**Product**
A floor-standing pneumatic balancer arm with a two-jaw clamp. One person uses it to lift, turn and place heavy vehicle assemblies.

**Who needs it and why**
- We rebuild cooling packs and bumper assemblies at transport depots, and build our own equipment.
- Two people now carry these parts. Our fitters move the arms between depots and repair them there.

**Handling**
- Part: 100 kg, 1,000 to 1,200 mm wide, with flat sides.
- Reach: 3,000 mm from the column's axis to the tool's turning axis, and in to 900 mm.
- Lift: 1,900 mm in 6 s at most. Lowest grip centre: 300 mm above the floor or less.
- The arm sweeps, and the part turns, at least 300°.
- Hand force to raise or lower a balanced part: 125 N at most.
- Parked, it resists a 90 N sideways push at the part.

**Safety**
- If the air fails, neither arm nor part may fall.
- A hanging part cannot be released by mistake.
- Controls can be worked from the floor over the whole lift.
- To be assessed to EN 14238.

**Site**
- Dry air at 0.7 MPa through G1/2. Many bays have no electricity.
- Indoors, 5 to 40 °C, with dust and oil.
- 160 mm concrete slab. Floor space 900 x 900 mm.
- Clear height 3,800 mm. Nothing may hang from the roof.

**Transport**
- Column, with its arm off, 2,200 mm high at most, to suit our crates.
- 625 kg complete with tool and floor fixing, so that two go in one van.

**Volume and cost**
- 60 a year.
- Works cost: €15,000 each.

# The design

**What the load does to the column**

The part is wide and is gripped by its sides, so its centre lies in front of the tool's turning axis. I allow 0.4 m. At full reach it then hangs 3.4 m from the column. I budget 140 kg for the tool, 56 kg for the outer arm, 62 kg for the joint in the middle and 60 kg for the inner arm. With their levers, (100 × 3.4 + 140 × 3.1 + 56 × 2.4 + 62 × 1.8 + 60 × 0.66) × 9.81 gives 10.4 kN m. That moment can point any way, so the column is a round tube.

The roof is ruled out, so the arm stands on the floor. A mast with a sliding carriage would be simple. But the wrist has to travel from 1.2 to 3.1 m above the floor, and the column may be only 2.2 m high. A pivoted arm can rise above its own column. A single boom would tilt everything beyond it, and a tilted elbow runs downhill. I therefore use a parallelogram: two links 1,600 mm long and 265 mm apart, the upper one pivoted 2,000 mm above the floor. The head at their outer end stays upright. It carries an elbow 225 mm further out and a forearm of 1,175 mm, which makes 3,000 mm.

The links swing from -30° to +43.4°, and 1,600 × (sin 43.4° + sin 30°) is 1,900 mm. A folding elbow also brings the tool in close, which a fixed boom can't do.

**Balancing 3.75 kN with one pressure**

Because the head stays level, the lift only feels weight times 1.6 m, wherever the forearm points. The 358 kg beyond the links gives 5.6 kN m and the links add about 0.4. A counterweight 0.9 m behind the pivot would need over 600 kg, which is the whole mass allowance. An air cylinder does it instead, pulling down a tail on the upper link.

The cylinder pulls with its rod side. Bore 200 with a 40 mm rod has 30,160 mm². On a 378 mm lever at 0.7 MPa that is 8.0 kN m. The next standard bore, 160, gives 18,850 mm² and 5.0 kN m, which is too little. At full load I need 6,000 / (30,160 × 0.378), or 0.53 MPa. The empty tool needs 0.14 MPa less.

The load's lever shrinks with the cosine of the link angle, so the cylinder's must too. With the foot pin 359 mm behind the axis the cylinder stands nearly upright. Its lever divided by that cosine stays between 371 and 387 mm, so one pressure balances within about 2%. That leaves 75 N of 3.75 kN for the hand. Low-friction seals that break away at 0.005 MPa add 0.005 × 30,160 × 0.378 / 1.6, or 36 N.

The cylinder also relieves the post. Its 15.9 kN pull, 0.36 m behind the axis, takes about 5.7 kN m off the 10.4. The post above the turret therefore has a 4 mm wall, while the pedestal below carries everything and has 7.94 mm.

**Links that are twisted as well as bent**

With the forearm turned sideways, the links are twisted by up to 3.6 kN m. Flat bars would be soft here, so both links are box tube, 76.2 x 101.6 x 3.2 in S355. If they share the twist, shear is 1.8 kN m / (2 × 7,180 × 3.2), or 39 MPa. The upper link also does the lifting. Where its tail plates end it sees 3.5 kN × 1.3 m over 31,000 mm³, about 147 MPa. The head's tipping moment, 4.4 kN m over 265 mm, pulls it with 16.6 kN and adds about 15 MPa. Fatigue at the welds there has still to be worked out.

Each pivot has two sealed 22208 spherical roller bearings. I estimate 24 kN on the worst one, against a static rating of 90 kN. They tolerate some welding error and need no grease in a dusty depot.

**Three swivels, turned by hand**

Each swivel has two tapered roller bearings back to back on a hollow spindle, with a locknut for preload. A slewing ring would be shorter, but these bearings can be had near any depot. The turret uses 32020. Even counting only the 94 mm between roller rows, each carries about 110 kN, and I ask that of the static rating. Elbow and wrist share 32014, so one set of spares serves both. Ten M16 screws hold the turret table. At 110 kN each the joint stays shut to about 20 kN m, twice the load.

No swivel needs a motor. Spring-applied brakes park them, and air releases them:
- turret: 4,200 N × 0.45 × 0.191 m = 361 N m
- elbow: 4,200 N × 0.45 × 0.158 m = 299 N m
- wrist: 1,800 N × 0.45 × 0.087 m = 70 N m

The wrist's brake has two pistons in tandem. A single one has only 1,300 N, which gives 51 N m, and a push of 71 N at the part's end would turn it.

Rubber buffers end the swings at 333°, 331° and 334°. At the wrist a lever between two buffers meets a dowel, because a fixed striker and lug would cost more angle on so small a radius.

**A clamp that cannot let go**

Each jaw has its own cylinder of bore 100 and stroke 250. The pads close from 1,377 to 877 mm apart. At 0.4 MPa each pulls 7,360 × 0.4 = 2.9 kN. Two rubber pads at a friction of 0.5 then hold 2.9 kN against the part's 981 N. The pads stand 282 mm in front of the cylinders, so each jaw sees 820 N m, shared by two carriages rated at 990 N m each. Nothing couples the jaws, so they don't centre the part. In return there is no rack to keep clean.

The friction of 0.5 is for dry sides. Oil could bring it down to 981 / (2 × 2,900) = 0.17, where the part slips, so a ledge welded under each pad reaches 30 mm under it. With the whole part on the edge of one ledge, 981 N × 50 mm over 2,340 mm³ is 21 MPa. Three 100 mm holes in each pad plate, behind the rubber, save the ledges' weight.

The part must stand on blocks, set in from its ends, to be picked up with the ledges just under it and be set down again. Gripped at 300 mm, it has the ledges' tops 300 - 178 = 122 mm above the floor, so a set of 130 mm blocks goes with each arm. The model that follows has neither these blocks nor the changes still asked for below, and it can't be released without them.

A check valve sits in each gripping port, and a blocking valve on the lift cylinder, with no tube between valve and piston. Release needs two buttons. It first lets the arm creep down, and the jaws open only when the cylinder's pressure shows that the part rests on something. At the lower stop that pressure also drops with the part still hanging, so the jaws must be kept from opening there. From a grip at 300 mm down to the stop the cylinder moves only 28 × 378 / 1,600 = 7 mm, so the valve that does this, and where it acts, have to be worked out. All this is air logic, since many bays have no electricity.

**Air through the joints**

Supply enters by the pedestal's hand-hole cover, passes a rotary union and rises through the turret spindle in a 16 mm tube. A full lift takes 30,160 mm² × 450 mm = 13.6 litres. In 6 s at 0.53 MPa that is about 14 l/s of free air, so a volume booster sits right at the cylinder and an 8 litre reservoir hangs on the post. Ten small tubes run to the tool in one sleeve, with loops at the joints.

**Making sixty a year**

At €15,000 each, sixty a year won't pay for casting patterns. Plates are laser-cut, tubes sawn, and housings and spindles turned from bar. Bores that must line up are finished after welding. The gripper rails are slotted aluminium profile, which is light and takes guides without machining.

The floor plate stays anchored, and the column bolts to it with four M16, so an arm can move between bays that have a plate without drilling concrete. The worst corner anchor pulls 10.4 kN m × 488 / 714,000 mm² = 7.1 kN.

Assembly runs upwards: pedestal, turret unit, post and fork, links, cylinder, cabinet, head, forearm, wrist, tool, then hoses. Each swivel is preloaded on the bench and goes in whole. The lower gripper rail is tightened last, after the jaws have run their stroke.

**Check against the brief**

- Payload: sized for 100 kg; proof load to be tested. Part width: met, 877 to 1,377 mm.
- Reach: met, 3,000 mm with the links level. It falls to 2,786 mm at the bottom of the lift and 2,562 mm at the top: is that enough there, or must the forearm grow? Inner reach: met, 746 mm with the links level, but the operator must turn the gripper to pass the post.
- Lift: met, 1,900 mm, which takes the cylinder's whole stroke. Lowest grip centre: 272 mm at the stop, but a held part can't be let go there; that it can at 300 mm is to be tested. Lift time: to be tested.
- Sweep and turn: met, 333° and 334°.
- Hand force: about 110 N worked out. The 15 N left is only 0.002 MPa at the cylinder, so the errors of regulator and booster and the pivots' friction must still be added to the sum; to be tested.
- Parking: 361 / 3.4 = 106 N at the part's centre, if the lining gives 0.45; elbow and wrist hold more there. The part's end is 0.6 m across and 0.4 m in front, so 0.72 m from the wrist's axis. There the wrist holds 70 / 0.72 = 97 N and, with that end pointing outward, the turret 361 / 3.72 = 97 N. Friction under 0.42 would fail, and oil could cause that, so the brake tracks need covers, which aren't in the model yet, or the brakes stronger springs. To be tested.
- Air failure, release interlock and EN 14238: provided for, except the interlock at the lower stop: missed. To be tested and assessed.
- Controls: missed for the brake button, which is 2.7 m up at the top of the lift. The low start, stop, grip and release buttons are then at 2.04 m, which is high for a short operator, and so is the handle, 1 m under the wrist at 2.1 m. All these must go on a stiff lower handle that slides up when the arm is low and gives way if it meets the floor, with release still two-handed; the stop's delay is to be tested.
- Air inlet: met, G1/2, with no electrics. Dust, oil and temperature: seals fitted; to be tested.
- Column: met, 2,181 mm as crated, without its floor plate. Floor plate: met, 780 mm square. Floor space: open, since above the plate the turning cylinder passes the 900 mm square by about 40 mm. The buyer must allow that, or the cylinder must move inward and be balanced anew. Clear height: met, 3,365 mm. Slab: anchor pull-out to be tested.
- Mass: missed. I estimate 708 kg, so two won't go in one van. The floor plate is 0.78² × 0.019 × 7,850 = 91 kg of that: may plates travel ahead and stay in their bays, which leaves about 617 kg? That has only 8 kg to spare for the blocks, lower handle and guard, so more of the arm's own plates must also be cut out where they carry little, and the whole weighed.
- Cost: served by laser-cut plate, sawn tube, shared bearings and hand-turned swivels, but €15,000 isn't shown until the whole parts list and the labour are priced.

Two weak spots remain. At the lower stop the jaws clear the floor by 75 mm, and I estimate up to 56 mm of sag under load. A tail of 900 mm would sweep that far behind the column's axis and come down to about 1.4 m, so it ends just behind the cylinder's pin, 421 mm from the pivot, and stays above 1.7 m. The cylinder still turns with the column, out to about 0.5 m from its axis, so that circle must be kept clear. A guard on the turret must cover the tail and the rod. How it reaches over the tail's top at 2.25 m, lets the valves' hoses pass and comes off for the crate has to be worked out.

design.py (build123d, millimetres) builds the pieces and their assembly, and ends with product, the parts list, where each made piece names the folder of its shop programs. Its other words: bodies: what moves as one, the first standing still; joins: how the copies of a body hold; joints: a tree, each at 0 in the pose drawn; holds_by: the pair that keeps a setting, or hand, or load; stops: copies that meet at the end of a range; loops: pins that close a linkage; springs: their two ends; cables: drawn only; order: each copy with the way it comes from, and how far; show: about six seconds of the product at work; stands: false if it is held, hung or bolted down; mounted: what a wall, door or bench holds; bends: pressed aside as the other moves; carries: the load of its use; yearly: how many are made in a year; spec: the ratings, loads, sizes and flows of such a product; drives: what moves each axis; tools: tool points with their payload. Part 1 of 5:

FILE: design.py
"""Pneumatic balancer manipulator: pedestal, turret, parallelogram, forearm, wrist and a two-jaw clamp."""

from collections import namedtuple
from math import asin, atan2, cos, degrees, hypot, radians, sin, sqrt, tan

from build123d import *


# ---------------------------------------------------------------- stock, threads and fits
T2, T3, T5, T6, T8, T10, T13, T16, T19, T25 = 1.52, 3.04, 4.76, 6.35, 7.94, 9.53, 12.7, 15.88, 19.05, 25.4  # sheet and plate; bar and tube are inch stock too
BEND_R, CORNER_GAP = 1.5, 0.2
PITCH = {5: 0.8, 6: 1, 8: 1.25, 10: 1.5, 12: 1.75, 16: 2, 20: 2.5}
TAP_DRILL = {5: 4.2, 6: 5, 8: 6.8, 10: 8.5, 12: 10.2, 16: 14, 20: 17.5}
CLEAR = {5: 5.5, 6: 6.6, 8: 9, 10: 11, 12: 13.5, 16: 17.5, 20: 22}
HEX = {5: (8, 3.5, 4.7, 5), 6: (10, 4, 5.2, 6), 8: (13, 5.3, 6.8, 9.2), 10: (16, 6.4, 8.4, 11.4), 12: (18, 7.5, 10.8, 14.4), 16: (24, 10, 14.8, 18), 20: (30, 12.5, 18, 22)}  # flats, head, nut, locknut
WASHER = {8: (8.4, 16, 1.6), 10: (10.5, 20, 2), 12: (13, 24, 2.5), 16: (17, 30, 3), 20: (21, 37, 3)}
SINK = 2.24  # ISO 10642 head, in thread diameters
PRESS, CUP_PRESS, RING_PRESS = 0.03, 0.08, 0.04  # dowels; cups, round which the load turns; outer rings of the pivots
SLIP, PILOT_PLAY, WELD_FIT, WELD_PLAY = 0.04, 0.1, 0.25, 1
LEAD = 0.5  # lead-in chamfer
G14, G14_PITCH = 13.16, 1.337  # ISO 228 G1/4 port
G38, G38_PITCH = 16.66, 1.337  # ISO 228 G3/8 port
G12, G12_PITCH = 20.96, 1.814  # ISO 228 G1/2 port
G34, G34_PITCH = 26.44, 1.814  # ISO 228 G3/4 port

# ---------------------------------------------------------------- pose
TURRET_HEADING, LIFT_ANGLE, ELBOW_ANGLE, WRIST_ANGLE = -61.3, -6.2, 28.3, -1
JAW_SHUT = {-1: 0, 1: 28}  # how far the left and the right jaw stand in from fully open

# ---------------------------------------------------------------- pedestal
FLOOR_SIZE, ANCHOR_GRID, ANCHOR_HOLE = 780, 345, 18
BASE_SIZE, BASE_GRID, JACK_CIRCLE = 550, 450, 510  # four jack screws set the column plumb; the gap is then shimmed
BASE_HOLE = 200
PIPE_D, PIPE_WALL, PEDESTAL_LENGTH = 222.25, 4, 575
PEDESTAL_WALL, STIFFENER_BORE = T8, 130  # a ring inside backs the tips of the gussets: under 80 MPa at their weld toes at full load and reach
GUSSET_FOOT, GUSSET_HEIGHT, GUSSET_TOE = 170, 330, 14
HATCH_HEIGHT, HATCH_D, HATCH_BORE, HATCH_LENGTH, HATCH_Y = 420, 127, 101.6, 40, 119  # hand hole at the back
INLET_D, INLET_LENGTH, INLET_CORE, INLET_TAP = 31.75, 110, 19.05, 16  # G1/2 air inlet in the hand hole's cover
UNION_D, UNION_ARM, UNION_TOP = 36, 30, 44  # rotary union on the turret's axis
SLEW_FLANGE_D, SLEW_CIRCLE, SLEW_FLANGE_BORE = 310, 270, 205
TURRET_DISC_D = 474

# ---------------------------------------------------------------- swivels: two tapered roller bearings back to back
Kit = namedtuple("Kit", "name bore outside width cup shoulder head seal hollow nut_d nut_h tab key corner fillet")  # the cone's corner clears the fillet at the spindle's shoulder
LARGE = Kit("32020", 100, 150, 32, 24, 139.7, 130, 10, 50.8, 130, 18, 1.75, 12, 2, 1.6)  # ISO 355 bearing, KM20 nut, MB20 washer
SMALL = Kit("32014", 70, 110, 25, 19, 101.6, 90, 12, 31.75, 92, 12, 1.5, 8, 1.5, 1.2)  # ISO 355 bearing, KM14 nut, MB14 washer
Bolting = namedtuple("Bolting", "thread count circle deep")  # the screws in a spindle's head
TURRET_BOLTING = Bolting(16, 10, 98, 27)  # at 110 kN each the face stays shut to 20 kN m; it carries 9.9
ELBOW_BOLTING = Bolting(12, 8, 66, 24)  # at 70 kN each it stays shut to 7.1 kN m; it carries 3.6
WRIST_BOLTING = Bolting(10, 8, 68, 20)
Swivel = namedtuple("Swivel", "kit outside mouth gap nut_room head_length bolting")
RECESS, TURRET_GAP, WRIST_GAP, NUT_PITCH, KEY_DEPTH = 3, 8, 5, 2, 3.5
SEAL_LEAD = (2.5, 6.5)  # DIN 3760 lead-in for the seal's lip: on the radius, and along the spindle
TURRET_SWIVEL = Swivel(LARGE, 195, 28, 62, 0, 28 + TURRET_GAP + RECESS, TURRET_BOLTING)
WRIST_SWIVEL = Swivel(SMALL, 150, 26, 40, 11, 26 + WRIST_GAP + RECESS, WRIST_BOLTING)
TURRET_CIRCLE, ELBOW_CIRCLE, WRIST_CIRCLE = 172, 140, 130  # screws into the housings
HOUSING_TAP, CAP_TAP = 22, 15  # thread depths
NIPPLE_Z, NIPPLE_TAP = -60, 9
RELIEF_WIDTH, RELIEF_DEPTH = 4, 1.5

# ---------------------------------------------------------------- swing stops: at each end a striker meets a rubber buffer on a welded lug
Stop = namedtuple("Stop", "radius z lug width striker d height thread stud")
TURRET_STOP = Stop(272, 34, T25, 50, 24, 50, 40, 10, 12)  # 90 J: the loaded arm at 0.75 m/s; the buffers stand 9 above the disc, clear of the fillets
ELBOW_STOP = Stop(205, 21, T19, 42, 20, 40, 32, 8, 9)  # 55 J: the loaded forearm at 0.8 m/s
ELBOW_TENON = (27, 6)  # length and depth: under the forearm there is no room for fillets, so this lug is let into the deck and welded from beneath
WRIST_STOP = Stop(145, 28, T16, 42, 26, 40, 32, 8, 9)  # 55 J: the loaded tool at 1.25 rad/s; here the striker is a lever, which lies between the two buffers
STOP_HEADING, DISC_EAR = 90, (305, 100)  # the turret's lug stands at the back, on an ear of the disc
STRIKER_GAP, STRIKER_TONGUE, STRIKER_HEIGHT = 7, 50, 150  # it hangs between the foot plates
HUB_EAR, HUB_EAR_NECK, HUB_EAR_ROOT = 222, 180, (80, 36)  # the elbow's striker
LEVER_HEADING, LEVER_PIVOT, LEVER_TIP, LEVER_TIP_D, LEVER_BOSS_D = 112.5, 200, 89, 20, 42  # pivot and tip count from the wrist's axis
LEVER_POST_D, LEVER_BORE, LEVER_PLAY, LEVER_TAP = 25.4, 20, 0.25, 20
LEVER_SQUEEZE, LEVER_SWING = 0.3, 15  # at rest it presses both buffers a little; at the end of its swing, one to half its height
TOOL_EAR = [(95, 68), (172, 68, 15), (LEVER_PIVOT + 24, 16, 12)]  # carries the lever and its two lugs
DOWEL_D, DOWEL_LENGTH, DOWEL_DEPTH = 20, 45, 16  # in the wrist's housing; the lever's tip meets it with 4 kN at 1 rad/s


def stack(swivel):
    """From the spindle's shoulder to the outer face of the far bearing."""
    return 2 * swivel.kit.width + swivel.gap


def depth(swivel):
    """From the spindle's shoulder to the housing's far end."""
    return stack(swivel) + swivel.nut_room


BASE_Z = T19 + T16
SLEW_Z = BASE_Z + PEDESTAL_LENGTH
DISC_Z = SLEW_Z + 2 * T25
TURRET_SHOULDER_Z = DISC_Z - RECESS + depth(TURRET_SWIVEL)
TABLE_Z = TURRET_SHOULDER_Z + TURRET_SWIVEL.head_length - RECESS

# ---------------------------------------------------------------- brakes: a spring applies them, air releases them
Brake = namedtuple("Brake", "bore side length rod screw grid reach wire")
SHOE_D, SHOE_T, LINING_T, BRAKE_STROKE, BRAKE_WEAR = 40, 12, 6, 3, 2
BRAKE_CAP, BRAKE_PISTON = 9, 12
DISC_BRAKE = Brake(80, 94, 100, 25, 8, 72, TABLE_Z - T10 - DISC_Z - T13 - SHOE_T - LINING_T, 10)
TURRET_BRAKE_R, ELBOW_BRAKE_R = 191, 158

# ---------------------------------------------------------------- turret
TABLE_D, TABLE_CIRCLE, POST_FLANGE_BORE, POST_LENGTH = 325, 282, 190, 674
POST_Z = TABLE_Z + T25 + T13
POST_HOLE, POST_HOLE_Z, POST_HOLE_ANGLE = 28, 945, 75  # the supply hose leaves the post here
POST_SAG = 1.2  # of the wall under the hose's grommet
DECK_LENGTH, DECK_WIDTH, DECK_HOLE, DECK_GRID = 290, 240, 150, (246, 190)
POST_CAP_HOLE = 190
DECK_Z = POST_Z + POST_LENGTH
FORK_Z = DECK_Z + 2 * T19
FORK_GAP, FORK_DEPTH, FORK_HEIGHT, FORK_PIVOT = 184, 180, 617, 430
FORK_HOLE, FORK_HOLE_AT, EDGE_HOLE_YS = 9, (-50, 24), (10, 50)  # a spare hole low in each cheek, and two M6 in the front edge of the base
FORK_CLIP_AT, FORK_CLIP_TAP = (23, 76), 8  # a blind M6 for the clip on the far cheek, from which the sleeve loops to the lower link
PIVOT_Z = FORK_Z + FORK_PIVOT
TANK_D, TANK_WALL, TANK_LENGTH, TANK_Y, TANK_Z, TANK_SPIGOT = 158.75, 3, 460, -245, 950, 3
TEE_HEIGHT, TEE_BRANCH = 44, 20  # carries the safety valve
LUG_LENGTH, LUG_WIDTH, LUG_HEIGHTS = 48, 50, (1030, 1330)
LUG_HOLE = (-TANK_Y - TANK_D / 2 - PIPE_D / 2) / 2
CABINET_WIDTH, CABINET_HEIGHT, CABINET_DEPTH, CABINET_Y, CABINET_Z = 320, 440, 240, 135, 1232
CABINET_GRID, CABINET_BAR, SADDLE_WIDTH = (210, 330), (250, 40), 170
COVER_RIM, COVER_PLAY, CABINET_LIP, COVER_GRID, COVER_HOLE, CLINCH_HOLE = 20, 0.8, 24, (292, 300), 6.6, 6.4
KNOB_HOLE, KNOB_Z, KNOB_YS = 22.5, 112, (116, -50)
SLEEVE_X, TUBE_HOLE = -48, 26
PANEL_HOLES = ((SLEEVE_X, 30, 34), (-60, 165, TUBE_HOLE), (30, 165, TUBE_HOLE), (95, 120, TUBE_HOLE))  # across, out from the back, diameter
COVER_STOP, GAUGE_HOLES, GAUGE_HOLE, GAUGE_D = (0, 130), ((-60, 15), (60, 15)), 13.5, 50  # across and down from the cover's middle
FILTER_Y, MODULE, MODULE_STAND, FILTER_GRID = 20, 70, 10, (70, 96)  # three modules on the cabinet's rear wall
VALVE_PLATE = (260, 390)

# ---------------------------------------------------------------- parallelogram and lift cylinder
LINK_LENGTH, LINK_SPACING, LIFT_HEIGHT = 1600, 265, 1900
LIFT_DOWN = -30  # at the lower stop the jaws clear the floor, with the arm sagging under its load
LIFT_UP = degrees(asin(LIFT_HEIGHT / LINK_LENGTH + sin(radians(LIFT_DOWN))))
TUBE_HEIGHT, TUBE_WIDTH, TUBE_WALL, TUBE_R, COPE_START = 101.6, 76.2, 3.2, 6.4, 22
BOSS_D, BOSS_LENGTH, BOSS_BORE = 101.6, 160, 73.025
PIN_D, RING_D, RING_WIDTH = 40, 80, 28  # sealed 22208 spherical roller bearings, C0 90 kN against 24 at most
BUSH_D, PIN_SHORT = 50, 1  # the end screws clamp spacers, inner rings and sleeve, since the pin is short
PIVOT_SLEEVE, SLEEVE_NOSE = (69.85, 41.275), (48, 3)  # it lies in the boss near enough to the middle for the pin to find it
PIN_WASHER_D, EYE_WASHER_D = 66, 46
TAIL_PIN, TAIL_PIN_UP = 378, 21
TAIL_LENGTH, TAIL_LAP, TAIL_ROOT, TAIL_END_R, TAIL_RISE, TIE_D = 421, 300, 66, 43, 21, 57.15  # the tail ends just behind its pin
EYE_PIN_D, EYE_WIDTH, EYE_SPACER = 35, 43, (47.625, 38.1)  # both eyes of the cylinder
FOOT_X, FOOT_GAP = 359, EYE_WIDTH + WELD_PLAY  # the cylinder leans alike at both ends of the lift, which keeps the balance within 2%
Ram = namedtuple("Ram", "bore stroke side cap piston rod nose grid tie wall")
LIFT_RAM = Ram(200, 450, 220, 65, 50, 40, 67, 175, 16, 5)  # ISO 15552
LIFT_EYE, EYE_BASE, ROD_OUT, ROD_NUT, EYE_REACH = 60, 22, 95, 16, 125  # ISO 15552 MP6 foot eye and WH; nut and ISO 8139 rod eye M36 x 2
FOOT_TOP, FOOT_DEPTH, FOOT_RISE, FOOT_RIM = LIFT_EYE - EYE_BASE - 10, 65, 270, FOOT_X - TABLE_D / 2 - 3  # the foot plates, from their pin
BLOCKING_VALVE, RELAY_SIDE, RELAY_NECK = (80, 50, 56), 76, 8  # both on the cylinder's port


def ram_length(ram):
    return 2 * ram.cap + ram.stroke + ram.piston


def tail_pin(angle):
    """From the lift cylinder's foot pin across, and from the floor up, to the pin in the tail."""
    c, s = cos(radians(angle)), sin(radians(angle))
    return FOOT_X - TAIL_PIN * c - TAIL_PIN_UP * s, PIVOT_Z - TAIL_PIN * s + TAIL_PIN_UP * c


def ram_vector(angle):
    """From the foot pin to the pin in the tail, in the turret's upright plane."""
    across, up = tail_pin(angle)
    return across, up - FOOT_Z


LIFT_SHUT = LIFT_EYE + ram_length(LIFT_RAM) + ROD_OUT + ROD_NUT + EYE_REACH
FOOT_Z = tail_pin(LIFT_UP)[1] - sqrt((LIFT_SHUT + 0.1) ** 2 - tail_pin(LIFT_UP)[0] ** 2)  # the stroke's cushioned ends are the lift's stops
LIFT_OUT = hypot(*ram_vector(LIFT_ANGLE)) - LIFT_SHUT

# ---------------------------------------------------------------- elbow head; heights count from its upper pin
ELBOW_X, HEAD_TOP, HEAD_FRONT, HEAD_CHIN, HEAD_LOBE, HEAD_BELOW = 225, 55, 360, -155, 75, 50
HEAD_HOLE, HEAD_HOLE_AT = 6.6, (HEAD_FRONT - 30, HEAD_CHIN + 16)
TOP_DECK_X, MID_DECK_X, MID_DECK_Z, ELBOW_DISC_D = 12, 105, -78, 360
ELBOW_SPIGOT_D, ELBOW_SPIGOT, CAP_HEIGHT = 122, 10, 38
CAP_ROOM, CAP_FLOOR, CAP_SEAT = 102, 20, (11, 8)
ELBOW_DISC_Z = HEAD_TOP + T13
FOREARM_TOP = ELBOW_DISC_Z + T10 + DISC_BRAKE.reach + SHOE_T + LINING_T
FOREARM_Z = FOREARM_TOP - TUBE_HEIGHT / 2
HUB_Z = FOREARM_TOP - TUBE_HEIGHT - T13 - T19
ELBOW_SHOULDER_Z = HEAD_TOP + ELBOW_SPIGOT - 26
ELBOW_SWIVEL = Swivel(SMALL, 160, 26, 94, 4, HUB_Z + RECESS - ELBOW_SHOULDER_Z, ELBOW_BOLTING)
HUB_D, HUB_CIRCLE, HUB_ANGLES, FOOT_BORE = 190, 158, (50, 90, 130, 230, 270, 310), 88

# ---------------------------------------------------------------- forearm and wrist
FOREARM_LENGTH, FOREARM_REAR, CRANK_ANGLE, CRANK_RUN = 1175, -105, 35, 90
REAR_PLATE_END, CRANK_PLATE_START = 270, 920
SLEEVE_D, SLEEVE_HOLE, SLEEVE_IN_X = 24, 50, 360
SLEEVE_SLOT = (60, 32)  # the sleeve enters by a slot along the forearm, which spares its loaded lower wall
BRAKE_TUBE, BRAKE_LOOP_XS, LOOP_FOOT = 8, (200, -20), 2  # two welded loops lead the elbow brake's tube along the forearm's far side
SHELF_REAR, SHELF_FRONT, SHELF_WIDTH, RIB_HEIGHT, RIB_Y = -225, -55, 100, 42, 20
CRANK_X = FOREARM_LENGTH - CRANK_RUN
CRANK_Z = FOREARM_Z - CRANK_RUN * tan(radians(CRANK_ANGLE))
SLANT_LENGTH = CRANK_RUN / cos(radians(CRANK_ANGLE))
MITRES = (CRANK_ANGLE / 2, (90 - CRANK_ANGLE) / 2)
WRIST_Z, WRIST_FLANGE_D, WRIST_FLANGE_CIRCLE = 18, 220, 188
STUB_LENGTH = CRANK_Z - WRIST_Z - T16
WRIST_SHOULDER_Z = WRIST_Z - T16 + RECESS - depth(WRIST_SWIVEL)
DRUM_D, DRUM_FROM, DRUM_WIDTH = 174, -20, 20
TOOL_FLANGE_D, TOOL_CIRCLE = 240, 204
TOOL_Z = WRIST_SHOULDER_Z - WRIST_SWIVEL.head_length + RECESS
DRUM_Z = WRIST_SHOULDER_Z - DRUM_FROM + DRUM_WIDTH / 2
UPRIGHT_R, UPRIGHT_WIDTH, UPRIGHT_FOOT, UPRIGHT_ANGLE, DRUM_LINING = 107, 80, 56, 67.5, (34, 5)
DRUM_BRAKE = Brake(63, 77, 91, 20, 8, 60, 91 + UPRIGHT_R + T10 - DRUM_D / 2 - DRUM_LINING[1] - SHOE_T, 6)

# ---------------------------------------------------------------- drop column, handle and valve box
COLUMN_SIDE, COLUMN_WALL, COLUMN_LENGTH = 101.6, 3.2, 950
COLUMN_Z = TOOL_Z - T16 - T13
HANDLE_D, HANDLE_WALL, HANDLE_R, HANDLE_X, HANDLE_Y, HANDLE_TOP, HANDLE_BOTTOM = 33.7, 2.6, 65, 200, 250, -265, -1000
BOX_WIDTH, BOX_HEIGHT, BOX_DEPTH, BOX_X, BOX_Y, BOX_Z = 100, 235, 72, 115, 205, -440
BUTTON_YS = {"stop button": 81, "brake button": 27, "grip button": -27, "box release": -81}
LID_SCREW, LID_POST_D, LID_TAP, BOX_STAY_PITCH = (34, 100), 11.112, 12, 150
NECK_D, NECK_PITCH, NECK_IN, STEM_D, BUTTON_TRAVEL = 22, 1.5, 7, 8, 3  # 22 mm panel fittings
CLIP_Y, RIVET_HOLE, RIVET_FLANGE = 25, 9, 1  # the hose clips are screwed to M6 blind rivet nuts
BOX_HOLE, BOX_HOLE_Z, RELEASE_Z, TAB_SIZE = 22, 20, -610, (62, 50)
LOW_Y, LOW_Z, LOW_EDGE = 170, -1058, 20  # a second set of buttons hangs under the handle: 2 m above the floor at the top of the lift
LOW_BUTTON_XS = {"left release": -150, "start button": -75, "low stop": 0, "low grip": 75, "right release": 150}  # the release takes both hands
BUNDLE_D, BUNDLE_Y, TIE_ZS = 14, 30, (-340, -465)  # the tubes to the valve box are tied to the column

# ---------------------------------------------------------------- gripper; heights count from its middle
GRIP_Z, FRAME_HALF, RAIL_Z, PROFILE = -905, 875, 180, 40
SLOT, SLOT_LIP, SLOT_WIDE, SLOT_DEEP, PROFILE_CORE = 8.2, 4.3, 20, 12.2, 6.8  # 40 x 40 profile with slots of 8
CENTRE_WIDTH, CENTRE_SCREWS, CENTRE_HOLE, CENTRE_HOLE_AT = 450, (-185, -85, 85, 185), 40, (117, 10)
PLATE_Y = -COLUMN_SIDE / 2 - T8
GUIDE_Y = PLATE_Y - PROFILE
GUIDE_LENGTH, GUIDE_WIDTH, GUIDE_HEIGHT, GUIDE_PITCH, GUIDE_GRIP = 1660, 23, 23.6, 30, 14.6  # size 25 roller guide
GUIDE_HOLES = range(-810, 811, GUIDE_PITCH)
GUIDE_SCREWS = GUIDE_HOLES[::2]
CARRIAGE, CARRIAGE_GRID = (114, 70, 36), (45, 57)
CORNER_LEG, CORNER_HOLE, CORNER_T = 76, 50, 8
CLAMP_RAM = Ram(100, 250, 112, 42, 40, 25, 20, 84, 10, 3.5)
CLAMP_X, CLAMP_Y, CLAMP_Z = 48, -117, 84
CLAMP_BRACKET, CLAMP_RIB = (116, 112), 95
COUPLING_D, COUPLING_BODY, COUPLING_NECK, COUPLING_STUD, ROD_THREAD, ROD_PITCH = 50, 48, 12, 25, 20, 1.5
JAW_OPEN, JAW_WIDTH, JAW_HEIGHT, JAW_LUG_X = 748, 160, 440, -73
JAW_SKIM = 0.7  # the carriages' seats are faced after welding
JAW_Y = GUIDE_Y - CARRIAGE[2] + JAW_SKIM
ARM_WIDTH, ARM_HEIGHT, ARM_WALL, ARM_LENGTH, ARM_PITCH = 63.5, 44.45, 3.2, 426, 184
OUTER_GUSSET, INNER_GUSSET = (46, 210), (44, 62)
PAD_LENGTH, PAD_HEIGHT, PAD_START, PAD_DROP, PAD_CORNER = 360, 356, 72, 23, 6
PAD_LAYER, PAD_GRID, PAD_HOLE, PAD_SINK = 10, (296, 292), 12, 20  # the die cuts 12 at most, so a pad is two glued layers
PAD_WINDOWS, PAD_WINDOW, PAD_ROOM = (-115, 0, 115), 100, 6  # holes that save weight; the rubber leaves room for the ledge's weld
LEDGE_REACH, LEDGE_HEEL = 30, 5  # past the pad's face, under the part; and behind the pad plate, for the other weld
LEDGE_WIDTH = LEDGE_HEEL + T8 + 2 * PAD_LAYER + LEDGE_REACH

# ---------------------------------------------------------------- bought valves
# Each port has a name, and a push-in fitting for a tube of that size. A tap is the 4 mm branch of a reducing Y on the port that it is named for.
Valve = namedtuple("Valve", "width height ports second", defaults=[{}])  # it stands on a foot, with one or two rows of ports on top
VALVE_FOOT, VALVE_EAR, PORT_HEIGHT, SPIGOT_HEIGHT, MAIN_TUBE = 6.5, 9, 12, 24, 16
MANIFOLD = Valve(36, 36, {"no load": 6, "load": 6, "control": 4, "gauge": 6, "ahead": 4, "run": 8, "relay": MAIN_TUBE, "tank": 10, "in": MAIN_TUBE})
SEQUENCE_VALVE = Valve(32, 44, {"out": 4, "in": 4, "pilot": 4})
DUMP_VALVE = Valve(30, 40, {"pilot": 4, "out": 8, "in": 8})
MEMORY = Valve(20, 32, {"set": 4, "in": 4, "loaded": 4, "unloaded": 4, "reset": 4})
SELECTOR = Valve(24, 36, {"no load": 6, "load": 6, "out": 6, "load pilot": 4, "no load pilot": 4})
TIMER = Valve(30, 44, {"pilot": 4, "out": 4, "in": 4})
HOLD_VALVE = Valve(20, 32, {"out": 4, "pilot": 4, "in": 4})
GATE = Valve(20, 24, {"a": 4, "out": 4, "b": 4})  # a shuttle (OR) or a two-pressure (AND) valve
CONNECTOR = Valve(44, 44, {"loaded": 4, "supply": 4, "enable": 4, "set": 4, "empty": 4, "release": 4}, {"open": 4, "brake": 4, "run tap": 4, "run": 8, "brakes": BRAKE_TUBE})
CLAMP_REGULATOR = Valve(40, 40, {"in": 8, "in tap": 4, "out": 8})
CLAMP_VALVE = Valve(30, 42, {"open pilot": 4, "in": 8, "open": 8, "shut": 8, "shut tap": 4, "shut pilot": 4})
PortValve = namedtuple("PortValve", "d thread pitch knob ports")  # its nipple screws straight into a cylinder; the knob sets it or works it by hand
NIPPLE_LENGTH, PORT_DEPTH, PORT_HEXAGON, SIDE_PORT = 9, 11, 4, 8
LOAD_SENSOR = PortValve(40, G14, G14_PITCH, 10, {"reference": 6, "out": 4, "in": 4})
LOWERING_VALVE = PortValve(32, G14, G14_PITCH, 10, {"pilot": 4})
CHECK_VALVE = PortValve(22, G38, G38_PITCH, 4, {"pilot": 4, "in": 8})
BANJO = PortValve(22, G38, G38_PITCH, 0, {"in tap": 4, "in": 8})
STROKE_SENSOR, SENSOR_CLAW = (26, 12, 36), 3  # its body, across, up and along; it is clamped on a tie rod, over the piston at the end of its stroke
PanelValve = namedtuple("PanelValve", "side length tube")
REGULATOR_BODY, BUTTON_BODY, PANEL_PORTS = PanelValve(44, 60, 6), PanelValve(30, 32, 4), {"in": -8, "out": 8}
CABINET_VALVES = {"connector": (CONNECTOR, SLEEVE_X, 135, 0), "brake": (DUMP_VALVE, 80, 135, 180),  # unit, across, up, turn
                  "memory": (MEMORY, -50, 80, 0), "reset": (GATE, 70, 90, 0), "lower": (GATE, -45, 40, 0), "open timer": (TIMER, 70, 48, 0),
                  "selector": (SELECTOR, -25, -5, 0), "hold": (HOLD_VALVE, 87, 5, 0), "monitor": (SEQUENCE_VALVE, -45, -60, 180), "block timer": (TIMER, 60, -34, 0),
                  "run": (DUMP_VALVE, 60, -72, 0), "manifold": (MANIFOLD, 0, -115, 0)}
TOOL_VALVES = {"connector": (CONNECTOR, -135, 115, 180), "clamp": (CLAMP_VALVE, -140, 60, 0), "regulator": (CLAMP_REGULATOR, -130, -62, 0), "start": (GATE, -120, -122, 0),
               "grip sensor": (SEQUENCE_VALVE, 135, 120, 0), "shut": (GATE, 135, 62, 0), "grip": (GATE, 135, -45, 0), "release": (GATE, 120, -122, 0)}


# ================================================================ features
DOWN = (Align.CENTER, Align.CENTER, Align.MAX)
UP = (Align.CENTER, Align.CENTER, Align.MIN)


def ring(circle, count, start=0):
    """Places on a bolt circle."""
    return [polar(circle / 2, start + 360 * k / count) for k in range(count)]


def polar(radius, angle):
    return radius * cos(radians(angle)), radius * sin(radians(angle))


def grid(across, along):
    """The corners of a rectangle about the origin."""
    return [(i * across / 2, j * along / 2) for i in (-1, 1) for j in (-1, 1)]


def seat(origin, z_dir=(0, 0, 1), x_dir=None):
    """A place, by its origin and the ways of its z and x."""
    return Location(Plane(origin, x_dir=x_dir, z_dir=z_dir))


def on_face(points, z, way=1):
    """Places on a level face that looks up (1) or down (-1)."""
    return [seat((x, y, z), (0, 0, way), (1, 0, 0)) for x, y in points]


def outline(*corners):
    """A sketch polygon; a third number rounds that corner."""
    face = Face(Wire.make_polygon([corner[:2] for corner in corners]))
    for corner in corners:
        if len(corner) > 2:
            face = face.fillet_2d(corner[2], [face.vertices().sort_by_distance((*corner[:2], 0))[0]])
    add(face)


def section(*corners):
    """A half section (radius, z) to revolve; a third number chamfers that corner."""
    points = []
    for k, corner in enumerate(corners):
        here = Vector(corner[:2])
        beside = (corners[k - 1], corners[(k + 1) % len(corners)])
        points += [here + (Vector(other[:2]) - here).normalized() * corner[2] for other in beside] if len(corner) > 2 else [here]
    add(Face(Wire.make_polygon(points)))


def cut_out(points, diameter):
    """Round holes in a sketch."""
    with Locations(*points):
        Circle(diameter / 2, mode=Mode.SUBTRACT)


def drill(places, diameter, deep):
    with Locations(*places):
        Cylinder(diameter / 2, deep, align=DOWN, mode=Mode.SUBTRACT)


def pilot_depth(thread, deep):
    return deep + 3 * PITCH[thread]


def tap(places, thread, deep):
    """Blind tapped holes, with their pilots."""
    drill(places, thread, deep)
    drill(places, TAP_DRILL[thread], pilot_depth(thread, deep))


def countersink(places, thread, deep):
    drill(places, CLEAR[thread], deep)
    with Locations(*places):
        Cone(CLEAR[thread] / 2, SINK * thread / 2, (SINK * thread - CLEAR[thread]) / 2, align=DOWN, mode=Mode.SUBTRACT)


def hexagon(flats, z, height, mode=Mode.ADD):
    with BuildSketch(Plane.XY.offset(z)) as sketch:
        RegularPolygon(flats / 2, 6, major_radius=False)
    extrude(sketch.sketch, height, mode=mode)


def stub(place, diameter, height):
    with Locations(place):
        Cylinder(diameter / 2, height, align=UP)


def block(place, length, width, height, mode=Mode.ADD):
    with Locations(place):
        Box(length, width, height, align=UP, mode=mode)


# ================================================================ families of pieces
def round_tube(diameter, wall, length, holes=()):
    with BuildPart() as tube:
        with BuildSketch():
            Circle(diameter / 2)
            Circle(diameter / 2 - wall, mode=Mode.SUBTRACT)
        extrude(amount=length)
        for z, hole in holes:
            drill([seat((diameter / 2, 0, z), (1, 0, 0))], hole, diameter / 4)
    return tube.part


def box_section(width, height, wall):
    RectangleRounded(width, height, 2 * wall)
    RectangleRounded(width - 2 * wall, height - 2 * wall, wall, mode=Mode.SUBTRACT)


def box_tube(width, height, wall, length):
    with BuildPart() as tube:
        with BuildSketch():
            box_section(width, height, wall)
        extrude(amount=length)
    return tube.part


def mitred_tube(length, start, end, hole_x=None, slot_x=None):
    """Arm tube along x; its ends are mitred so that the top is the long side. The sleeve passes a hole on top or a slot beneath."""
    with BuildPart() as tube:
        with BuildSketch(Plane.YZ.offset(-TUBE_HEIGHT)):
            box_section(TUBE_WIDTH, TUBE_HEIGHT, TUBE_WALL)
        extrude(amount=length + 2 * TUBE_HEIGHT)
        split(bisect_by=Plane((0, 0, 0), z_dir=(cos(radians(start)), 0, sin(radians(start)))))
        split(bisect_by=Plane((length, 0, 0), z_dir=(-cos(radians(end)), 0, sin(radians(end)))))
        if hole_x:
            drill(on_face([(hole_x, 0)], TUBE_HEIGHT / 2), SLEEVE_HOLE, 2 * TUBE_WALL)
        if slot_x:
            with BuildSketch(Plane((slot_x, 0, -TUBE_HEIGHT / 2))):
                SlotOverall(*SLEEVE_SLOT)
            extrude(amount=2 * TUBE_WALL, mode=Mode.SUBTRACT)
    return tube.part


def flat_plate(length, width, thickness, corner=0, holes=()):
    """A rectangular plate; holes are (places, diameter)."""
    with BuildPart() as plate:
        with BuildSketch():
            RectangleRounded(length, width, corner) if corner else Rectangle(length, width)
            for points, diameter in holes:
                cut_out(points, diameter)
        extrude(amount=thickness)
    return plate.part


def cut_recess(diameter, z):
    """A pilot for a housing or spindle in the face at z, with its lead-in."""
    with BuildSketch(Plane.XZ) as sketch:
        section((0, z - RECESS), (diameter / 2, z - RECESS), (diameter / 2, z - LEAD), (diameter / 2 + LEAD, z), (0, z))
    revolve(sketch.sketch, Axis.Z, mode=Mode.SUBTRACT)


def flange(diameter, bore, thickness, holes=(), sunk=None, recess=None, ear=None, heading=0):
    """A round plate; its recess lies on top. Sunk holes are (places, thread, face); an ear is one side of its outline, from the root outward."""
    with BuildPart() as plate:
        with BuildSketch():
            Circle(diameter / 2)
            if ear:
                with Locations(Rot(0, 0, heading)):
                    outline(*[(x, -y, *rest) for x, y, *rest in ear], *ear[::-1])
            Circle(bore / 2, mode=Mode.SUBTRACT)
            for points, hole in holes:
                cut_out(points, hole)
        extrude(amount=thickness)
        if recess:
            cut_recess(recess, thickness)
        if sunk:
            points, thread, way = sunk
            countersink(on_face(points, thickness * (way > 0), way), thread, thickness)
    return plate.part


def gusset(foot, height, toe, thickness):
    """A three-cornered rib about its middle plane, with blunt tips and a snipe that clears the weld."""
    with BuildPart() as rib:
        with BuildSketch():
            outline((toe, 0), (foot, 0), (foot, toe), (toe, height), (0, height), (0, toe))
        extrude(amount=thickness / 2, both=True)
    return rib.part


def bush(diameter, bore, length):
    with BuildPart() as sleeve:
        with BuildSketch(Plane.XZ):
            section((bore / 2, 0, LEAD), (diameter / 2, 0, LEAD), (diameter / 2, length, LEAD), (bore / 2, length, LEAD))
        revolve(axis=Axis.Z)
    return sleeve.part


def pin(diameter, length, thread):
    """A pivot pin, tapped at both ends for its end washers."""
    radius = (diameter - SLIP) / 2
    with BuildPart() as shaft:
        with BuildSketch(Plane.XZ):
            section((0, -length / 2), (radius, -length / 2, 2), (radius, length / 2, 2), (0, length / 2))
        revolve(axis=Axis.Z)
        for way in (1, -1):
            tap(on_face([(0, 0)], way * length / 2, way), thread, 2 * thread)
    return shaft.part


def tray(length, width, deep):
    """A sheet folded up on four sides, with closed corners."""
    outer = BEND_R + T2
    with BuildPart() as sheet:
        Box(length - 2 * outer, width - 2 * outer, T2, align=UP)
        for angle, half, run in ((0, length / 2, width), (90, width / 2, length), (180, length / 2, width), (270, width / 2, length)):
            with BuildSketch(Plane.XZ.rotated((0, 0, angle))):
                with Locations((half - outer, outer)):
                    Circle(outer)
                    Circle(BEND_R, mode=Mode.SUBTRACT)
                    Rectangle(outer, outer, align=(Align.MIN, Align.MAX), mode=Mode.INTERSECT)
            extrude(amount=run / 2 - outer, both=True)
            block(Rot(0, 0, angle) * Pos(half - T2 / 2, 0, outer), T2, run - 2 * (T2 + CORNER_GAP), deep - outer)
    return sheet.part


def stay(length, width, thickness, tube):
    """A flat stay from x = 0 to a round tube whose axis stands at x = length."""
    with BuildPart() as plate:
        with BuildSketch():
            Rectangle(length - tube / 8, width, align=(Align.MIN, Align.CENTER))
            cut_out([(length, 0)], tube)
        extrude(amount=thickness / 2, both=True)
    return plate.part


def housing(swivel, outside):
    """A swivel's housing about the spindle's shoulder: two cup seats, and a tapped hole for the grease nipple."""
    kit, top, bottom = swivel.kit, swivel.mouth, -depth(swivel)
    cup, rib = (kit.outside - CUP_PRESS) / 2, kit.shoulder / 2
    with BuildPart() as body:
        with BuildSketch(Plane.XZ):
            section(*outside, (cup, top, 1), (cup, -kit.width), (rib, -kit.width), (rib, -kit.width - swivel.gap), (cup, -kit.width - swivel.gap), (cup, bottom, 1))
        revolve(axis=Axis.Z)
        nipple = [seat((swivel.outside / 2, 0, NIPPLE_Z), (1, 0, 0))]
        drill(nipple, 6, NIPPLE_TAP)
        drill(nipple, TAP_DRILL[6], swivel.outside / 2 - rib + 2)
    return body.part


def spindle_screws(bolting):
    return ring(bolting.circle, bolting.count, 180 / bolting.count)


def spindle_end(swivel):
    return -stack(swivel) - swivel.kit.tab - swivel.kit.nut_h - 4


def thread_end(swivel):
    """The locknut's thread runs a little way into the bearing."""
    return 2 - stack(swivel)


def spindle(swivel):
    """A hollow spindle about its shoulder: head with seal land, locknut thread and a keyway for the tab washer.
    The load turns with it, so both cones are a push fit (h6), as in a wheel hub: no fitting force passes their rollers."""
    kit, end, thread = swivel.kit, spindle_end(swivel), thread_end(swivel)
    nut, land, bolting = kit.bore / 2, kit.head / 2, swivel.bolting
    with BuildPart() as shaft:
        with BuildSketch(Plane.XZ) as half:
            section((kit.hollow / 2, end, 1), (nut, end, 1.5), (nut, thread), (nut - RELIEF_DEPTH, thread), (nut - RELIEF_DEPTH, thread + RELIEF_WIDTH),
                    (nut, thread + RELIEF_WIDTH, LEAD), (nut, 0), (land - SEAL_LEAD[0], 0),
                    (land, SEAL_LEAD[1]), (land, swivel.head_length, 1), (kit.hollow / 2, swivel.head_length, 1))
            fillet(half.vertices().sort_by_distance((nut, 0, 0))[0], kit.fillet)
        revolve(axis=Axis.Z)
        with BuildSketch(Plane((nut - KEY_DEPTH, 0, end), x_dir=(0, 0, 1), z_dir=(1, 0, 0))):
            SlotCenterToCenter(2 * (thread - end), kit.key)
        extrude(amount=2 * KEY_DEPTH, mode=Mode.SUBTRACT)
        tap(on_face(spindle_screws(bolting), swivel.head_length), bolting.thread, bolting.deep)
    return shaft.part


def profile_corners():
    """The outline of the 40 x 40 profile with its four T-slots."""
    half = PROFILE / 2
    lip = half - SLOT_LIP
    slot = [(half, -SLOT / 2), (lip, -SLOT / 2), (lip, -SLOT_WIDE / 2), (lip - 2.5, -SLOT_WIDE / 2), (half - SLOT_DEEP, -4.6)]
    side = [(x, y, 0.5) for x, y in slot] + [(x, -y, 0.5) for x, y in slot[::-1]] + [(half, half, 4)]
    return [(x * c - y * s, x * s + y * c, r) for c, s in ((1, 0), (0, 1), (-1, 0), (0, -1)) for x, y, r in side]


def profile(length):
    with BuildPart() as bar:
        with BuildSketch():
            outline(*profile_corners())
            Circle(PROFILE_CORE / 2, mode=Mode.SUBTRACT)
        extrude(amount=length / 2, both=True)
    return bar.part


def stop_lug(stop, tenon=None):
    """It stands on y = 0, and buffers screw into its hole. A tenon is (from, to, depth)."""
    half, top = stop.width / 2, stop.z + stop.d / 2
    with BuildPart() as lug:
        with BuildSketch():
            outline((-half, 0), (half, 0), (half, top, 10), (-half, top, 10))
            if tenon:
                start, end, deep = tenon
                outline((start, 0), (start, -deep), (end, -deep), (end, 0))
            cut_out([(0, stop.z)], stop.thread)
        extrude(amount=stop.lug / 2, both=True)
    return lug.part


def port_room(tube):
    """The room that a fitting needs in a row, across the corners of its hexagon."""
    return 1.5 * tube + 10


def row_length(row):
    return sum(port_room(tube) for tube in row.values())


def along(row):
    """Where each fitting of a row stands, from the row's start."""
    rooms = [port_room(tube) for tube in row.values()]
    return {name: sum(rooms[:k]) + rooms[k] / 2 for k, name in enumerate(row)}


def valve_length(unit):
    return max(row_length(unit.ports), row_length(unit.second))


def valve_holes(valves):
    """Where the feet of a set of valves are screwed down."""
    return [(x + side * dx, y + side * dy) for unit, x, y, turn in valves.values() for dx, dy in [polar(valve_length(unit) / 2 + VALVE_EAR, turn)] for side in (-1, 1)]


# ================================================================ pedestal and slewing unit
ANCHORS = [(i * ANCHOR_GRID, j * ANCHOR_GRID) for i in (-1, 0, 1) for j in (-1, 0, 1) if i or j]
BASE_BOLTS, JACK_SCREWS = grid(BASE_GRID, BASE_GRID), ring(JACK_CIRCLE, 4)
HATCH_SCREWS = ring((HATCH_D + HATCH_BORE) / 2, 4, 45)
SLEW_SCREWS = ring(SLEW_CIRCLE, 8, 22.5)
TURRET_HOUSING_SCREWS = ring(TURRET_CIRCLE, 12, 15)
TABLE_BOLTS, TABLE_SCREWS = ring(TABLE_CIRCLE, 8, -22.5), spindle_screws(TURRET_BOLTING)
BRAKE_SCREWS = grid(DISC_BRAKE.grid, DISC_BRAKE.grid)
BRACKET_SCREWS = [(TURRET_BRAKE_R + x, y) for x, y in BRAKE_SCREWS]


def make_floor_plate():
    return flat_plate(FLOOR_SIZE, FLOOR_SIZE, T19, 10, [(ANCHORS, ANCHOR_HOLE), (BASE_BOLTS, 16)])


def make_base_plate():
    return flat_plate(BASE_SIZE, BASE_SIZE, T16, 10, [(BASE_BOLTS, CLEAR[16]), (JACK_SCREWS, 16), ([(0, 0)], BASE_HOLE)])


def make_pedestal_tube():
    return round_tube(PIPE_D, PEDESTAL_WALL, PEDESTAL_LENGTH, [(HATCH_HEIGHT, HATCH_D + WELD_FIT)])


def make_stiffening_ring():
    """It is welded in from the tube's top, before the hand hole's collar."""
    return flange(PIPE_D - 2 * PEDESTAL_WALL - WELD_FIT, STIFFENER_BORE, T10)


def make_hatch_collar():
    """It makes good the section that the hand hole takes from the tube."""
    with BuildPart() as collar:
        add(round_tube(HATCH_D, (HATCH_D - HATCH_BORE) / 2, HATCH_LENGTH))
        tap(on_face(HATCH_SCREWS, HATCH_LENGTH), 6, CAP_TAP)
    return collar.part


def make_hatch_cover():
    return flange(HATCH_D, INLET_D + WELD_FIT, T6, [(HATCH_SCREWS, CLEAR[6])])


def make_inlet_socket():
    """G1/2 at both ends: the supply hose outside, the rotary union inside."""
    port, core = G12 / 2, INLET_CORE / 2
    with BuildPart() as socket:
        with BuildSketch(Plane.XZ):
            section((port, 0), (INLET_D / 2, 0, LEAD), (INLET_D / 2, INLET_LENGTH, LEAD), (port, INLET_LENGTH),
                    (port, INLET_LENGTH - INLET_TAP), (core, INLET_LENGTH - INLET_TAP), (core, INLET_TAP), (port, INLET_TAP))
        revolve(axis=Axis.Z)
    return socket.part


def make_base_gusset():
    return gusset(GUSSET_FOOT, GUSSET_HEIGHT, GUSSET_TOE, T10)


def make_pedestal_flange():
    return flange(SLEW_FLANGE_D, SLEW_FLANGE_BORE, T25, [(SLEW_SCREWS, 12)])


def make_slewing_flange():
    return flange(SLEW_FLANGE_D, LARGE.nut_d + 14, T25, [(SLEW_SCREWS, CLEAR[12]), (TURRET_HOUSING_SCREWS, CLEAR[10])], recess=TURRET_SWIVEL.outside + PILOT_PLAY)


def make_turret_disc():
    tip, width = DISC_EAR
    return flange(TURRET_DISC_D, TURRET_SWIVEL.outside + 2, T13, sunk=(SLEW_SCREWS, 12, 1), ear=[(TURRET_BRAKE_R, width / 2), (tip, width / 2, 10)])


def make_turret_lug():
    return stop_lug(TURRET_STOP)


def make_turret_housing():
    radius, bottom = TURRET_SWIVEL.outside / 2, -depth(TURRET_SWIVEL)
    with BuildPart() as body:
        add(housing(TURRET_SWIVEL, [(radius, bottom, 1), (radius, TURRET_SWIVEL.mouth, 1)]))
        tap(on_face(TURRET_HOUSING_SCREWS, bottom, -1), 10, HOUSING_TAP)
    return body.part


def make_turret_spindle():
    return spindle(TURRET_SWIVEL)


def make_turret_table():
    holes = [(TABLE_BOLTS, CLEAR[12]), (TABLE_SCREWS, CLEAR[TURRET_BOLTING.thread])]
    return flange(TABLE_D, LARGE.hollow, T25, holes, recess=LARGE.head + PILOT_PLAY)


def make_brake_bracket():
    root, tip = TURRET_SWIVEL.outside / 2 + 10, TURRET_BRAKE_R + DISC_BRAKE.side / 2 + 6
    with BuildPart() as plate:
        with BuildSketch():
            outline((root, -76, 10), (root + 45, -76, 10), (tip, -54, 10), (tip, 54, 10), (root + 45, 76, 10), (root, 76, 10))
            cut_out(TABLE_BOLTS[:2], CLEAR[12])
        extrude(amount=T10)
        countersink(on_face(BRACKET_SCREWS, T10), 8, T10)
    return plate.part


def make_brake_shoe():
    with BuildPart() as shoe:
        with BuildSketch(Plane.XZ):
            section((6, 0), (SHOE_D / 2, 0, LEAD), (SHOE_D / 2, SHOE_T, 1), (6, SHOE_T))
        revolve(axis=Axis.Z)
    return shoe.part


# ================================================================ turret
FORK_WIDTH = FORK_GAP + 2 * T13
DECK_SCREWS = grid(*DECK_GRID)
FORK_PINS = [(0, FORK_PIVOT), (0, FORK_PIVOT - LINK_SPACING)]
EDGE_HOLES = [seat((DECK_LENGTH / 2, y, T19 / 2), (1, 0, 0)) for y in EDGE_HOLE_YS]
CABINET_SCREWS = grid(*CABINET_GRID)
FILTER_SCREWS = grid(*FILTER_GRID)


def make_post_flange():
    return flange(TABLE_D, POST_FLANGE_BORE, T13, [(TABLE_BOLTS, CLEAR[12])])


def make_post():
    return round_tube(PIPE_D, PIPE_WALL, POST_LENGTH, [(POST_HOLE_Z - POST_Z, POST_HOLE)])


def make_post_cap():
    return flat_plate(DECK_LENGTH, DECK_WIDTH, T19, 10, [(DECK_SCREWS, 16), ([(0, 0)], POST_CAP_HOLE)])


def make_fork_base():
    with BuildPart() as base:
        add(flat_plate(DECK_LENGTH, DECK_WIDTH, T19, 10, [(DECK_SCREWS, CLEAR[16]), ([(0, 0)], DECK_HOLE)]))
        tap(EDGE_HOLES, 6, CAP_TAP)
    return base.part


def make_fork_cheek():
    with BuildPart() as cheek:
        with BuildSketch():
            Rectangle(FORK_DEPTH, FORK_HEIGHT, align=(Align.CENTER, Align.MIN))
            cut_out(FORK_PINS, BUSH_D)
            cut_out([FORK_HOLE_AT], FORK_HOLE)
        extrude(amount=T13 / 2, both=True)
        tap(on_face([FORK_CLIP_AT], -T13 / 2, -1), 6, FORK_CLIP_TAP)
    return cheek.part


def make_fork_roof():
    return flat_plate(FORK_DEPTH, FORK_WIDTH, T13)


def make_foot_plate():
    """Holds the lift cylinder's foot; the origin is the foot pin."""
    post, sill = FOOT_X - sqrt((PIPE_D / 2) ** 2 - (FOOT_GAP / 2) ** 2), POST_Z - FOOT_Z
    with BuildPart() as plate:
        with BuildSketch():
            outline((-38, -38, 30), (60, -FOOT_DEPTH, 30), (FOOT_RIM, -FOOT_DEPTH, 15), (FOOT_RIM, sill), (post - 10, sill), (post, sill + 10),
                    (post, FOOT_RISE), (post - 25, FOOT_RISE, 10), (132, FOOT_TOP, 30), (-38, FOOT_TOP, 25))
            cut_out([(0, 0)], EYE_PIN_D)
        extrude(amount=T16 / 2, both=True)
    return plate.part


def make_striker():
    """Its tongue, at y = 0, meets the turret's buffers."""
    side = [(TURRET_STOP.striker / 2, 0), (TURRET_STOP.striker / 2, STRIKER_TONGUE), (FOOT_GAP / 2, STRIKER_TONGUE + 25), (FOOT_GAP / 2, STRIKER_HEIGHT)]
    with BuildPart() as striker:
        with BuildSketch():
            outline(*side, *[(-x, y) for x, y in side[::-1]])
        extrude(amount=T25 / 2, both=True)
    return striker.part


def make_tank_shell():
    return round_tube(TANK_D, TANK_WALL, TANK_LENGTH)


def make_tank_end():
    spigot = TANK_D / 2 - TANK_WALL - 0.25
    with BuildPart() as end:
        with BuildSketch(Plane.XZ):
            section((G38 / 2, -TANK_SPIGOT), (spigot, -TANK_SPIGOT, LEAD), (spigot, 0), (TANK_D / 2, 0), (TANK_D / 2, T13 - TANK_SPIGOT, 5), (G38 / 2, T13 - TANK_SPIGOT))
        revolve(axis=Axis.Z)
    return end.part


def make_tank_lug():
    with BuildPart() as lug:
        with BuildSketch():
            outline((0, -LUG_WIDTH / 2), (LUG_LENGTH, -LUG_WIDTH / 2, 10), (LUG_LENGTH, LUG_WIDTH / 2, 10), (0, LUG_WIDTH / 2))
            cut_out([(LUG_HOLE, 0)], CLEAR[10])
        extrude(amount=T6)
    return lug.part


def make_cabinet_saddle():
    with BuildPart() as saddle:
        with BuildSketch():
            with Locations((0, CABINET_Y - T10)):
                Rectangle(SADDLE_WIDTH, 45, align=(Align.CENTER, Align.MAX))
            Circle(PIPE_D / 2, mode=Mode.SUBTRACT)
        extrude(amount=T6 / 2, both=True)
    return saddle.part


def make_cabinet_bar():
    return flat_plate(*CABINET_BAR, T10, 5, [([(side * CABINET_GRID[0] / 2, 0) for side in (-1, 1)], 8)])


def make_cabinet_wrap():
    """Back and sides in one U, with lips for the cover; the back lies on z = 0."""
    half, outer = CABINET_WIDTH / 2, BEND_R + T2
    with BuildPart() as wrap:
        with BuildSketch(Plane.XZ):
            side = [(half, 0, outer), (half, CABINET_DEPTH, outer), (half - CABINET_LIP, CABINET_DEPTH),
                    (half - CABINET_LIP, CABINET_DEPTH - T2), (half - T2, CABINET_DEPTH - T2, BEND_R), (half - T2, T2, BEND_R)]
            outline(*side, *[(-x, *rest) for x, *rest in side[::-1]])
        extrude(amount=CABINET_HEIGHT / 2, both=True)
        drill(on_face(CABINET_SCREWS, T2), CLEAR[8], T2)
        drill([seat((-half, y, KNOB_Z), (-1, 0, 0)) for y in KNOB_YS], KNOB_HOLE, T2)
        drill([seat((half, FILTER_Y + y, CABINET_DEPTH / 2 + z), (1, 0, 0)) for z, y in FILTER_SCREWS], CLINCH_HOLE, T2)
        drill(on_face(grid(*COVER_GRID), CABINET_DEPTH), CLINCH_HOLE, T2)
    return wrap.part


def make_cabinet_panel():
    half, outer = CABINET_WIDTH / 2, BEND_R + T2
    with BuildPart() as panel:
        with BuildSketch():
            outline((-half, CABINET_DEPTH, outer), (-half, 0, outer), (half, 0, outer), (half, CABINET_DEPTH, outer))
            for x, y, diameter in PANEL_HOLES:
                cut_out([(x, y)], diameter)
        extrude(amount=T2 / 2, both=True)
    return panel.part


COVER = (CABINET_WIDTH + 2 * (T2 + COVER_PLAY), CABINET_HEIGHT + 4 * T2 + 2 * BEND_R + 1, COVER_RIM)

COVER_HOLES = [(grid(*COVER_GRID), COVER_HOLE), (GAUGE_HOLES, GAUGE_HOLE), ([COVER_STOP], KNOB_HOLE)]


def make_cabinet_cover():
    with BuildPart() as cover:
        add(tray(*COVER))
        for points, diameter in COVER_HOLES:
            drill(on_face(points, T2), diameter, T2)
    return cover.part


def make_valve_plate():
    return flat_plate(*VALVE_PLATE, T6, 5, [(CABINET_SCREWS, CLEAR[8]), (valve_holes(CABINET_VALVES), 5)])


# ================================================================ parallelogram
TAIL_WIDTH, FOOT_WIDTH = TUBE_WIDTH + 2 * T10, FOOT_GAP + 2 * T16
LINK_CLIP_X = (400, 1250)
TIE_AT = (-TAIL_PIN / 2, TAIL_RISE)


def make_link_tube():
    """Coped to a boss at each end; the origin is one pivot. The upper link's two clip holes stay open as vents."""
    with BuildPart() as tube:
        with BuildSketch(Plane.YZ.offset(COPE_START)):
            box_section(TUBE_WIDTH, TUBE_HEIGHT, TUBE_WALL)
        extrude(amount=LINK_LENGTH - 2 * COPE_START)
        with BuildSketch(Plane.XZ):
            with Locations((0, 0), (LINK_LENGTH, 0)):
                Circle(BOSS_D / 2)
        extrude(amount=TUBE_WIDTH, both=True, mode=Mode.SUBTRACT)
        drill(on_face([(x, 0) for x in LINK_CLIP_X], -TUBE_HEIGHT / 2, -1), RIVET_HOLE, TUBE_WALL)
    return tube.part


def make_link_boss():
    half, cup = BOSS_LENGTH / 2, (RING_D - RING_PRESS) / 2
    with BuildPart() as boss:
        with BuildSketch(Plane.XZ):
            section((BOSS_D / 2, -half, 1), (BOSS_D / 2, half, 1), (cup, half, LEAD), (cup, half - RING_WIDTH), (BOSS_BORE / 2, half - RING_WIDTH),
                    (BOSS_BORE / 2, RING_WIDTH - half), (cup, RING_WIDTH - half), (cup, -half, LEAD))
        revolve(axis=Axis.Z)
    return boss.part


def make_tail_plate():
    low, high = TAIL_RISE - TAIL_END_R, TAIL_RISE + TAIL_END_R
    with BuildPart() as plate:
        with BuildSketch():
            outline((TAIL_LAP, -42, 10), (TAIL_LAP, 42, 10), (TAIL_ROOT, TAIL_ROOT, 100), (-TAIL_LENGTH, high, 35), (-TAIL_LENGTH, low, 35), (-TAIL_ROOT, -TAIL_ROOT, 100), (TAIL_ROOT, -TAIL_ROOT, 100))
            cut_out([(0, 0)], BOSS_D + 0.4)
            cut_out([(-TAIL_PIN, TAIL_PIN_UP)], EYE_PIN_D)
        extrude(amount=T10 / 2, both=True)
    return plate.part


def make_tail_tie():
    with BuildPart() as tie:
        Cylinder(TIE_D / 2, TUBE_WIDTH)
    return tie.part


def make_pivot_pin():
    return pin(PIN_D, FORK_WIDTH - PIN_SHORT, 12)


def make_tail_pin():
    return pin(EYE_PIN_D, TAIL_WIDTH, 10)


def make_foot_pin():
    return pin(EYE_PIN_D, FOOT_WIDTH, 10)


def make_pivot_spacer():
    """It goes in from outside through the cheek's bore, which locates it, and bears on the inner ring."""
    return bush(BUSH_D - SLIP, PIN_D, (FORK_WIDTH - BOSS_LENGTH) / 2)


def make_pivot_sleeve():
    """Its noses touch the inner rings only."""
    (outside, bore), (nose, step), length = PIVOT_SLEEVE, SLEEVE_NOSE, BOSS_LENGTH - 2 * RING_WIDTH
    with BuildPart() as sleeve:
        with BuildSketch(Plane.XZ):
            section((bore / 2, 0, LEAD), (nose / 2, 0, LEAD), (nose / 2, step), (outside / 2, step, 1), (outside / 2, length - step, 1), (nose / 2, length - step), (nose / 2, length, LEAD), (bore / 2, length, LEAD))
        revolve(axis=Axis.Z)
    return sleeve.part


def make_eye_spacer():
    return bush(*EYE_SPACER, (TUBE_WIDTH - EYE_WIDTH - WELD_PLAY) / 2)


def make_pin_washer():
    return flange(PIN_WASHER_D, CLEAR[12], T6)


def make_eye_washer():
    return flange(EYE_WASHER_D, CLEAR[10], T6)


# ================================================================ elbow
ELBOW_SCREWS = ring(ELBOW_CIRCLE, 8, 22.5)
CAP_SCREWS = ring(ELBOW_CIRCLE, 4, 45)
HUB_SCREWS = [polar(HUB_CIRCLE / 2, angle) for angle in HUB_ANGLES]
SPINDLE_SCREWS = spindle_screws(ELBOW_BOLTING)
HEAD_PINS = [(0, 0), (0, -LINK_SPACING)]


def make_head_cheek():
    bottom = -LINK_SPACING - HEAD_BELOW
    with BuildPart() as cheek:
        with BuildSketch():
            outline((-HEAD_LOBE, HEAD_TOP, 30), (-HEAD_LOBE, bottom, 40), (HEAD_LOBE, bottom, 40), (HEAD_LOBE, HEAD_CHIN, 30), (HEAD_FRONT, HEAD_CHIN, 8), (HEAD_FRONT, HEAD_TOP))
            cut_out(HEAD_PINS, BUSH_D)
            cut_out([HEAD_HOLE_AT], HEAD_HOLE)
        extrude(amount=T13 / 2, both=True)
    return cheek.part


def deck(rear, width, thickness, bore, holes=()):
    """A deck of the elbow head, about the elbow's axis."""
    with BuildPart() as plate:
        with BuildSketch():
            with Locations(((rear + HEAD_FRONT) / 2 - ELBOW_X, 0)):
                Rectangle(HEAD_FRONT - rear, width)
            Circle(bore / 2, mode=Mode.SUBTRACT)
            for points, diameter in holes:
                cut_out(points, diameter)
        extrude(amount=thickness)
    return plate.part


def make_top_deck():
    """The lug's tenon fills the upper half of the notch in its rear edge, and the weld fills the lower."""
    with BuildPart() as plate:
        add(deck(TOP_DECK_X, FORK_WIDTH, T13, ELBOW_SPIGOT_D + PILOT_PLAY, [(ELBOW_SCREWS, CLEAR[10])]))
        block((TOP_DECK_X - ELBOW_X, 0, 0), 2 * ELBOW_TENON[0], ELBOW_STOP.lug + WELD_FIT, T13, Mode.SUBTRACT)
    return plate.part


def make_middle_deck():
    return deck(MID_DECK_X, FORK_GAP, T10, ELBOW_SWIVEL.outside + PILOT_PLAY)


def make_elbow_lug():
    (length, deep), edge = ELBOW_TENON, TOP_DECK_X - ELBOW_X + ELBOW_STOP.radius
    return stop_lug(ELBOW_STOP, (edge, edge + length, deep))


def make_elbow_housing():
    radius, top, bottom = ELBOW_SWIVEL.outside / 2, ELBOW_SWIVEL.mouth, -depth(ELBOW_SWIVEL)
    with BuildPart() as body:
        add(housing(ELBOW_SWIVEL, [(radius, bottom, 1.5), (radius, top - ELBOW_SPIGOT, 1), (ELBOW_SPIGOT_D / 2, top - ELBOW_SPIGOT), (ELBOW_SPIGOT_D / 2, top, 1)]))
        tap(on_face(ELBOW_SCREWS, top - ELBOW_SPIGOT), 10, HOUSING_TAP)
        tap(on_face(CAP_SCREWS, bottom, -1), 6, CAP_TAP)
    return body.part
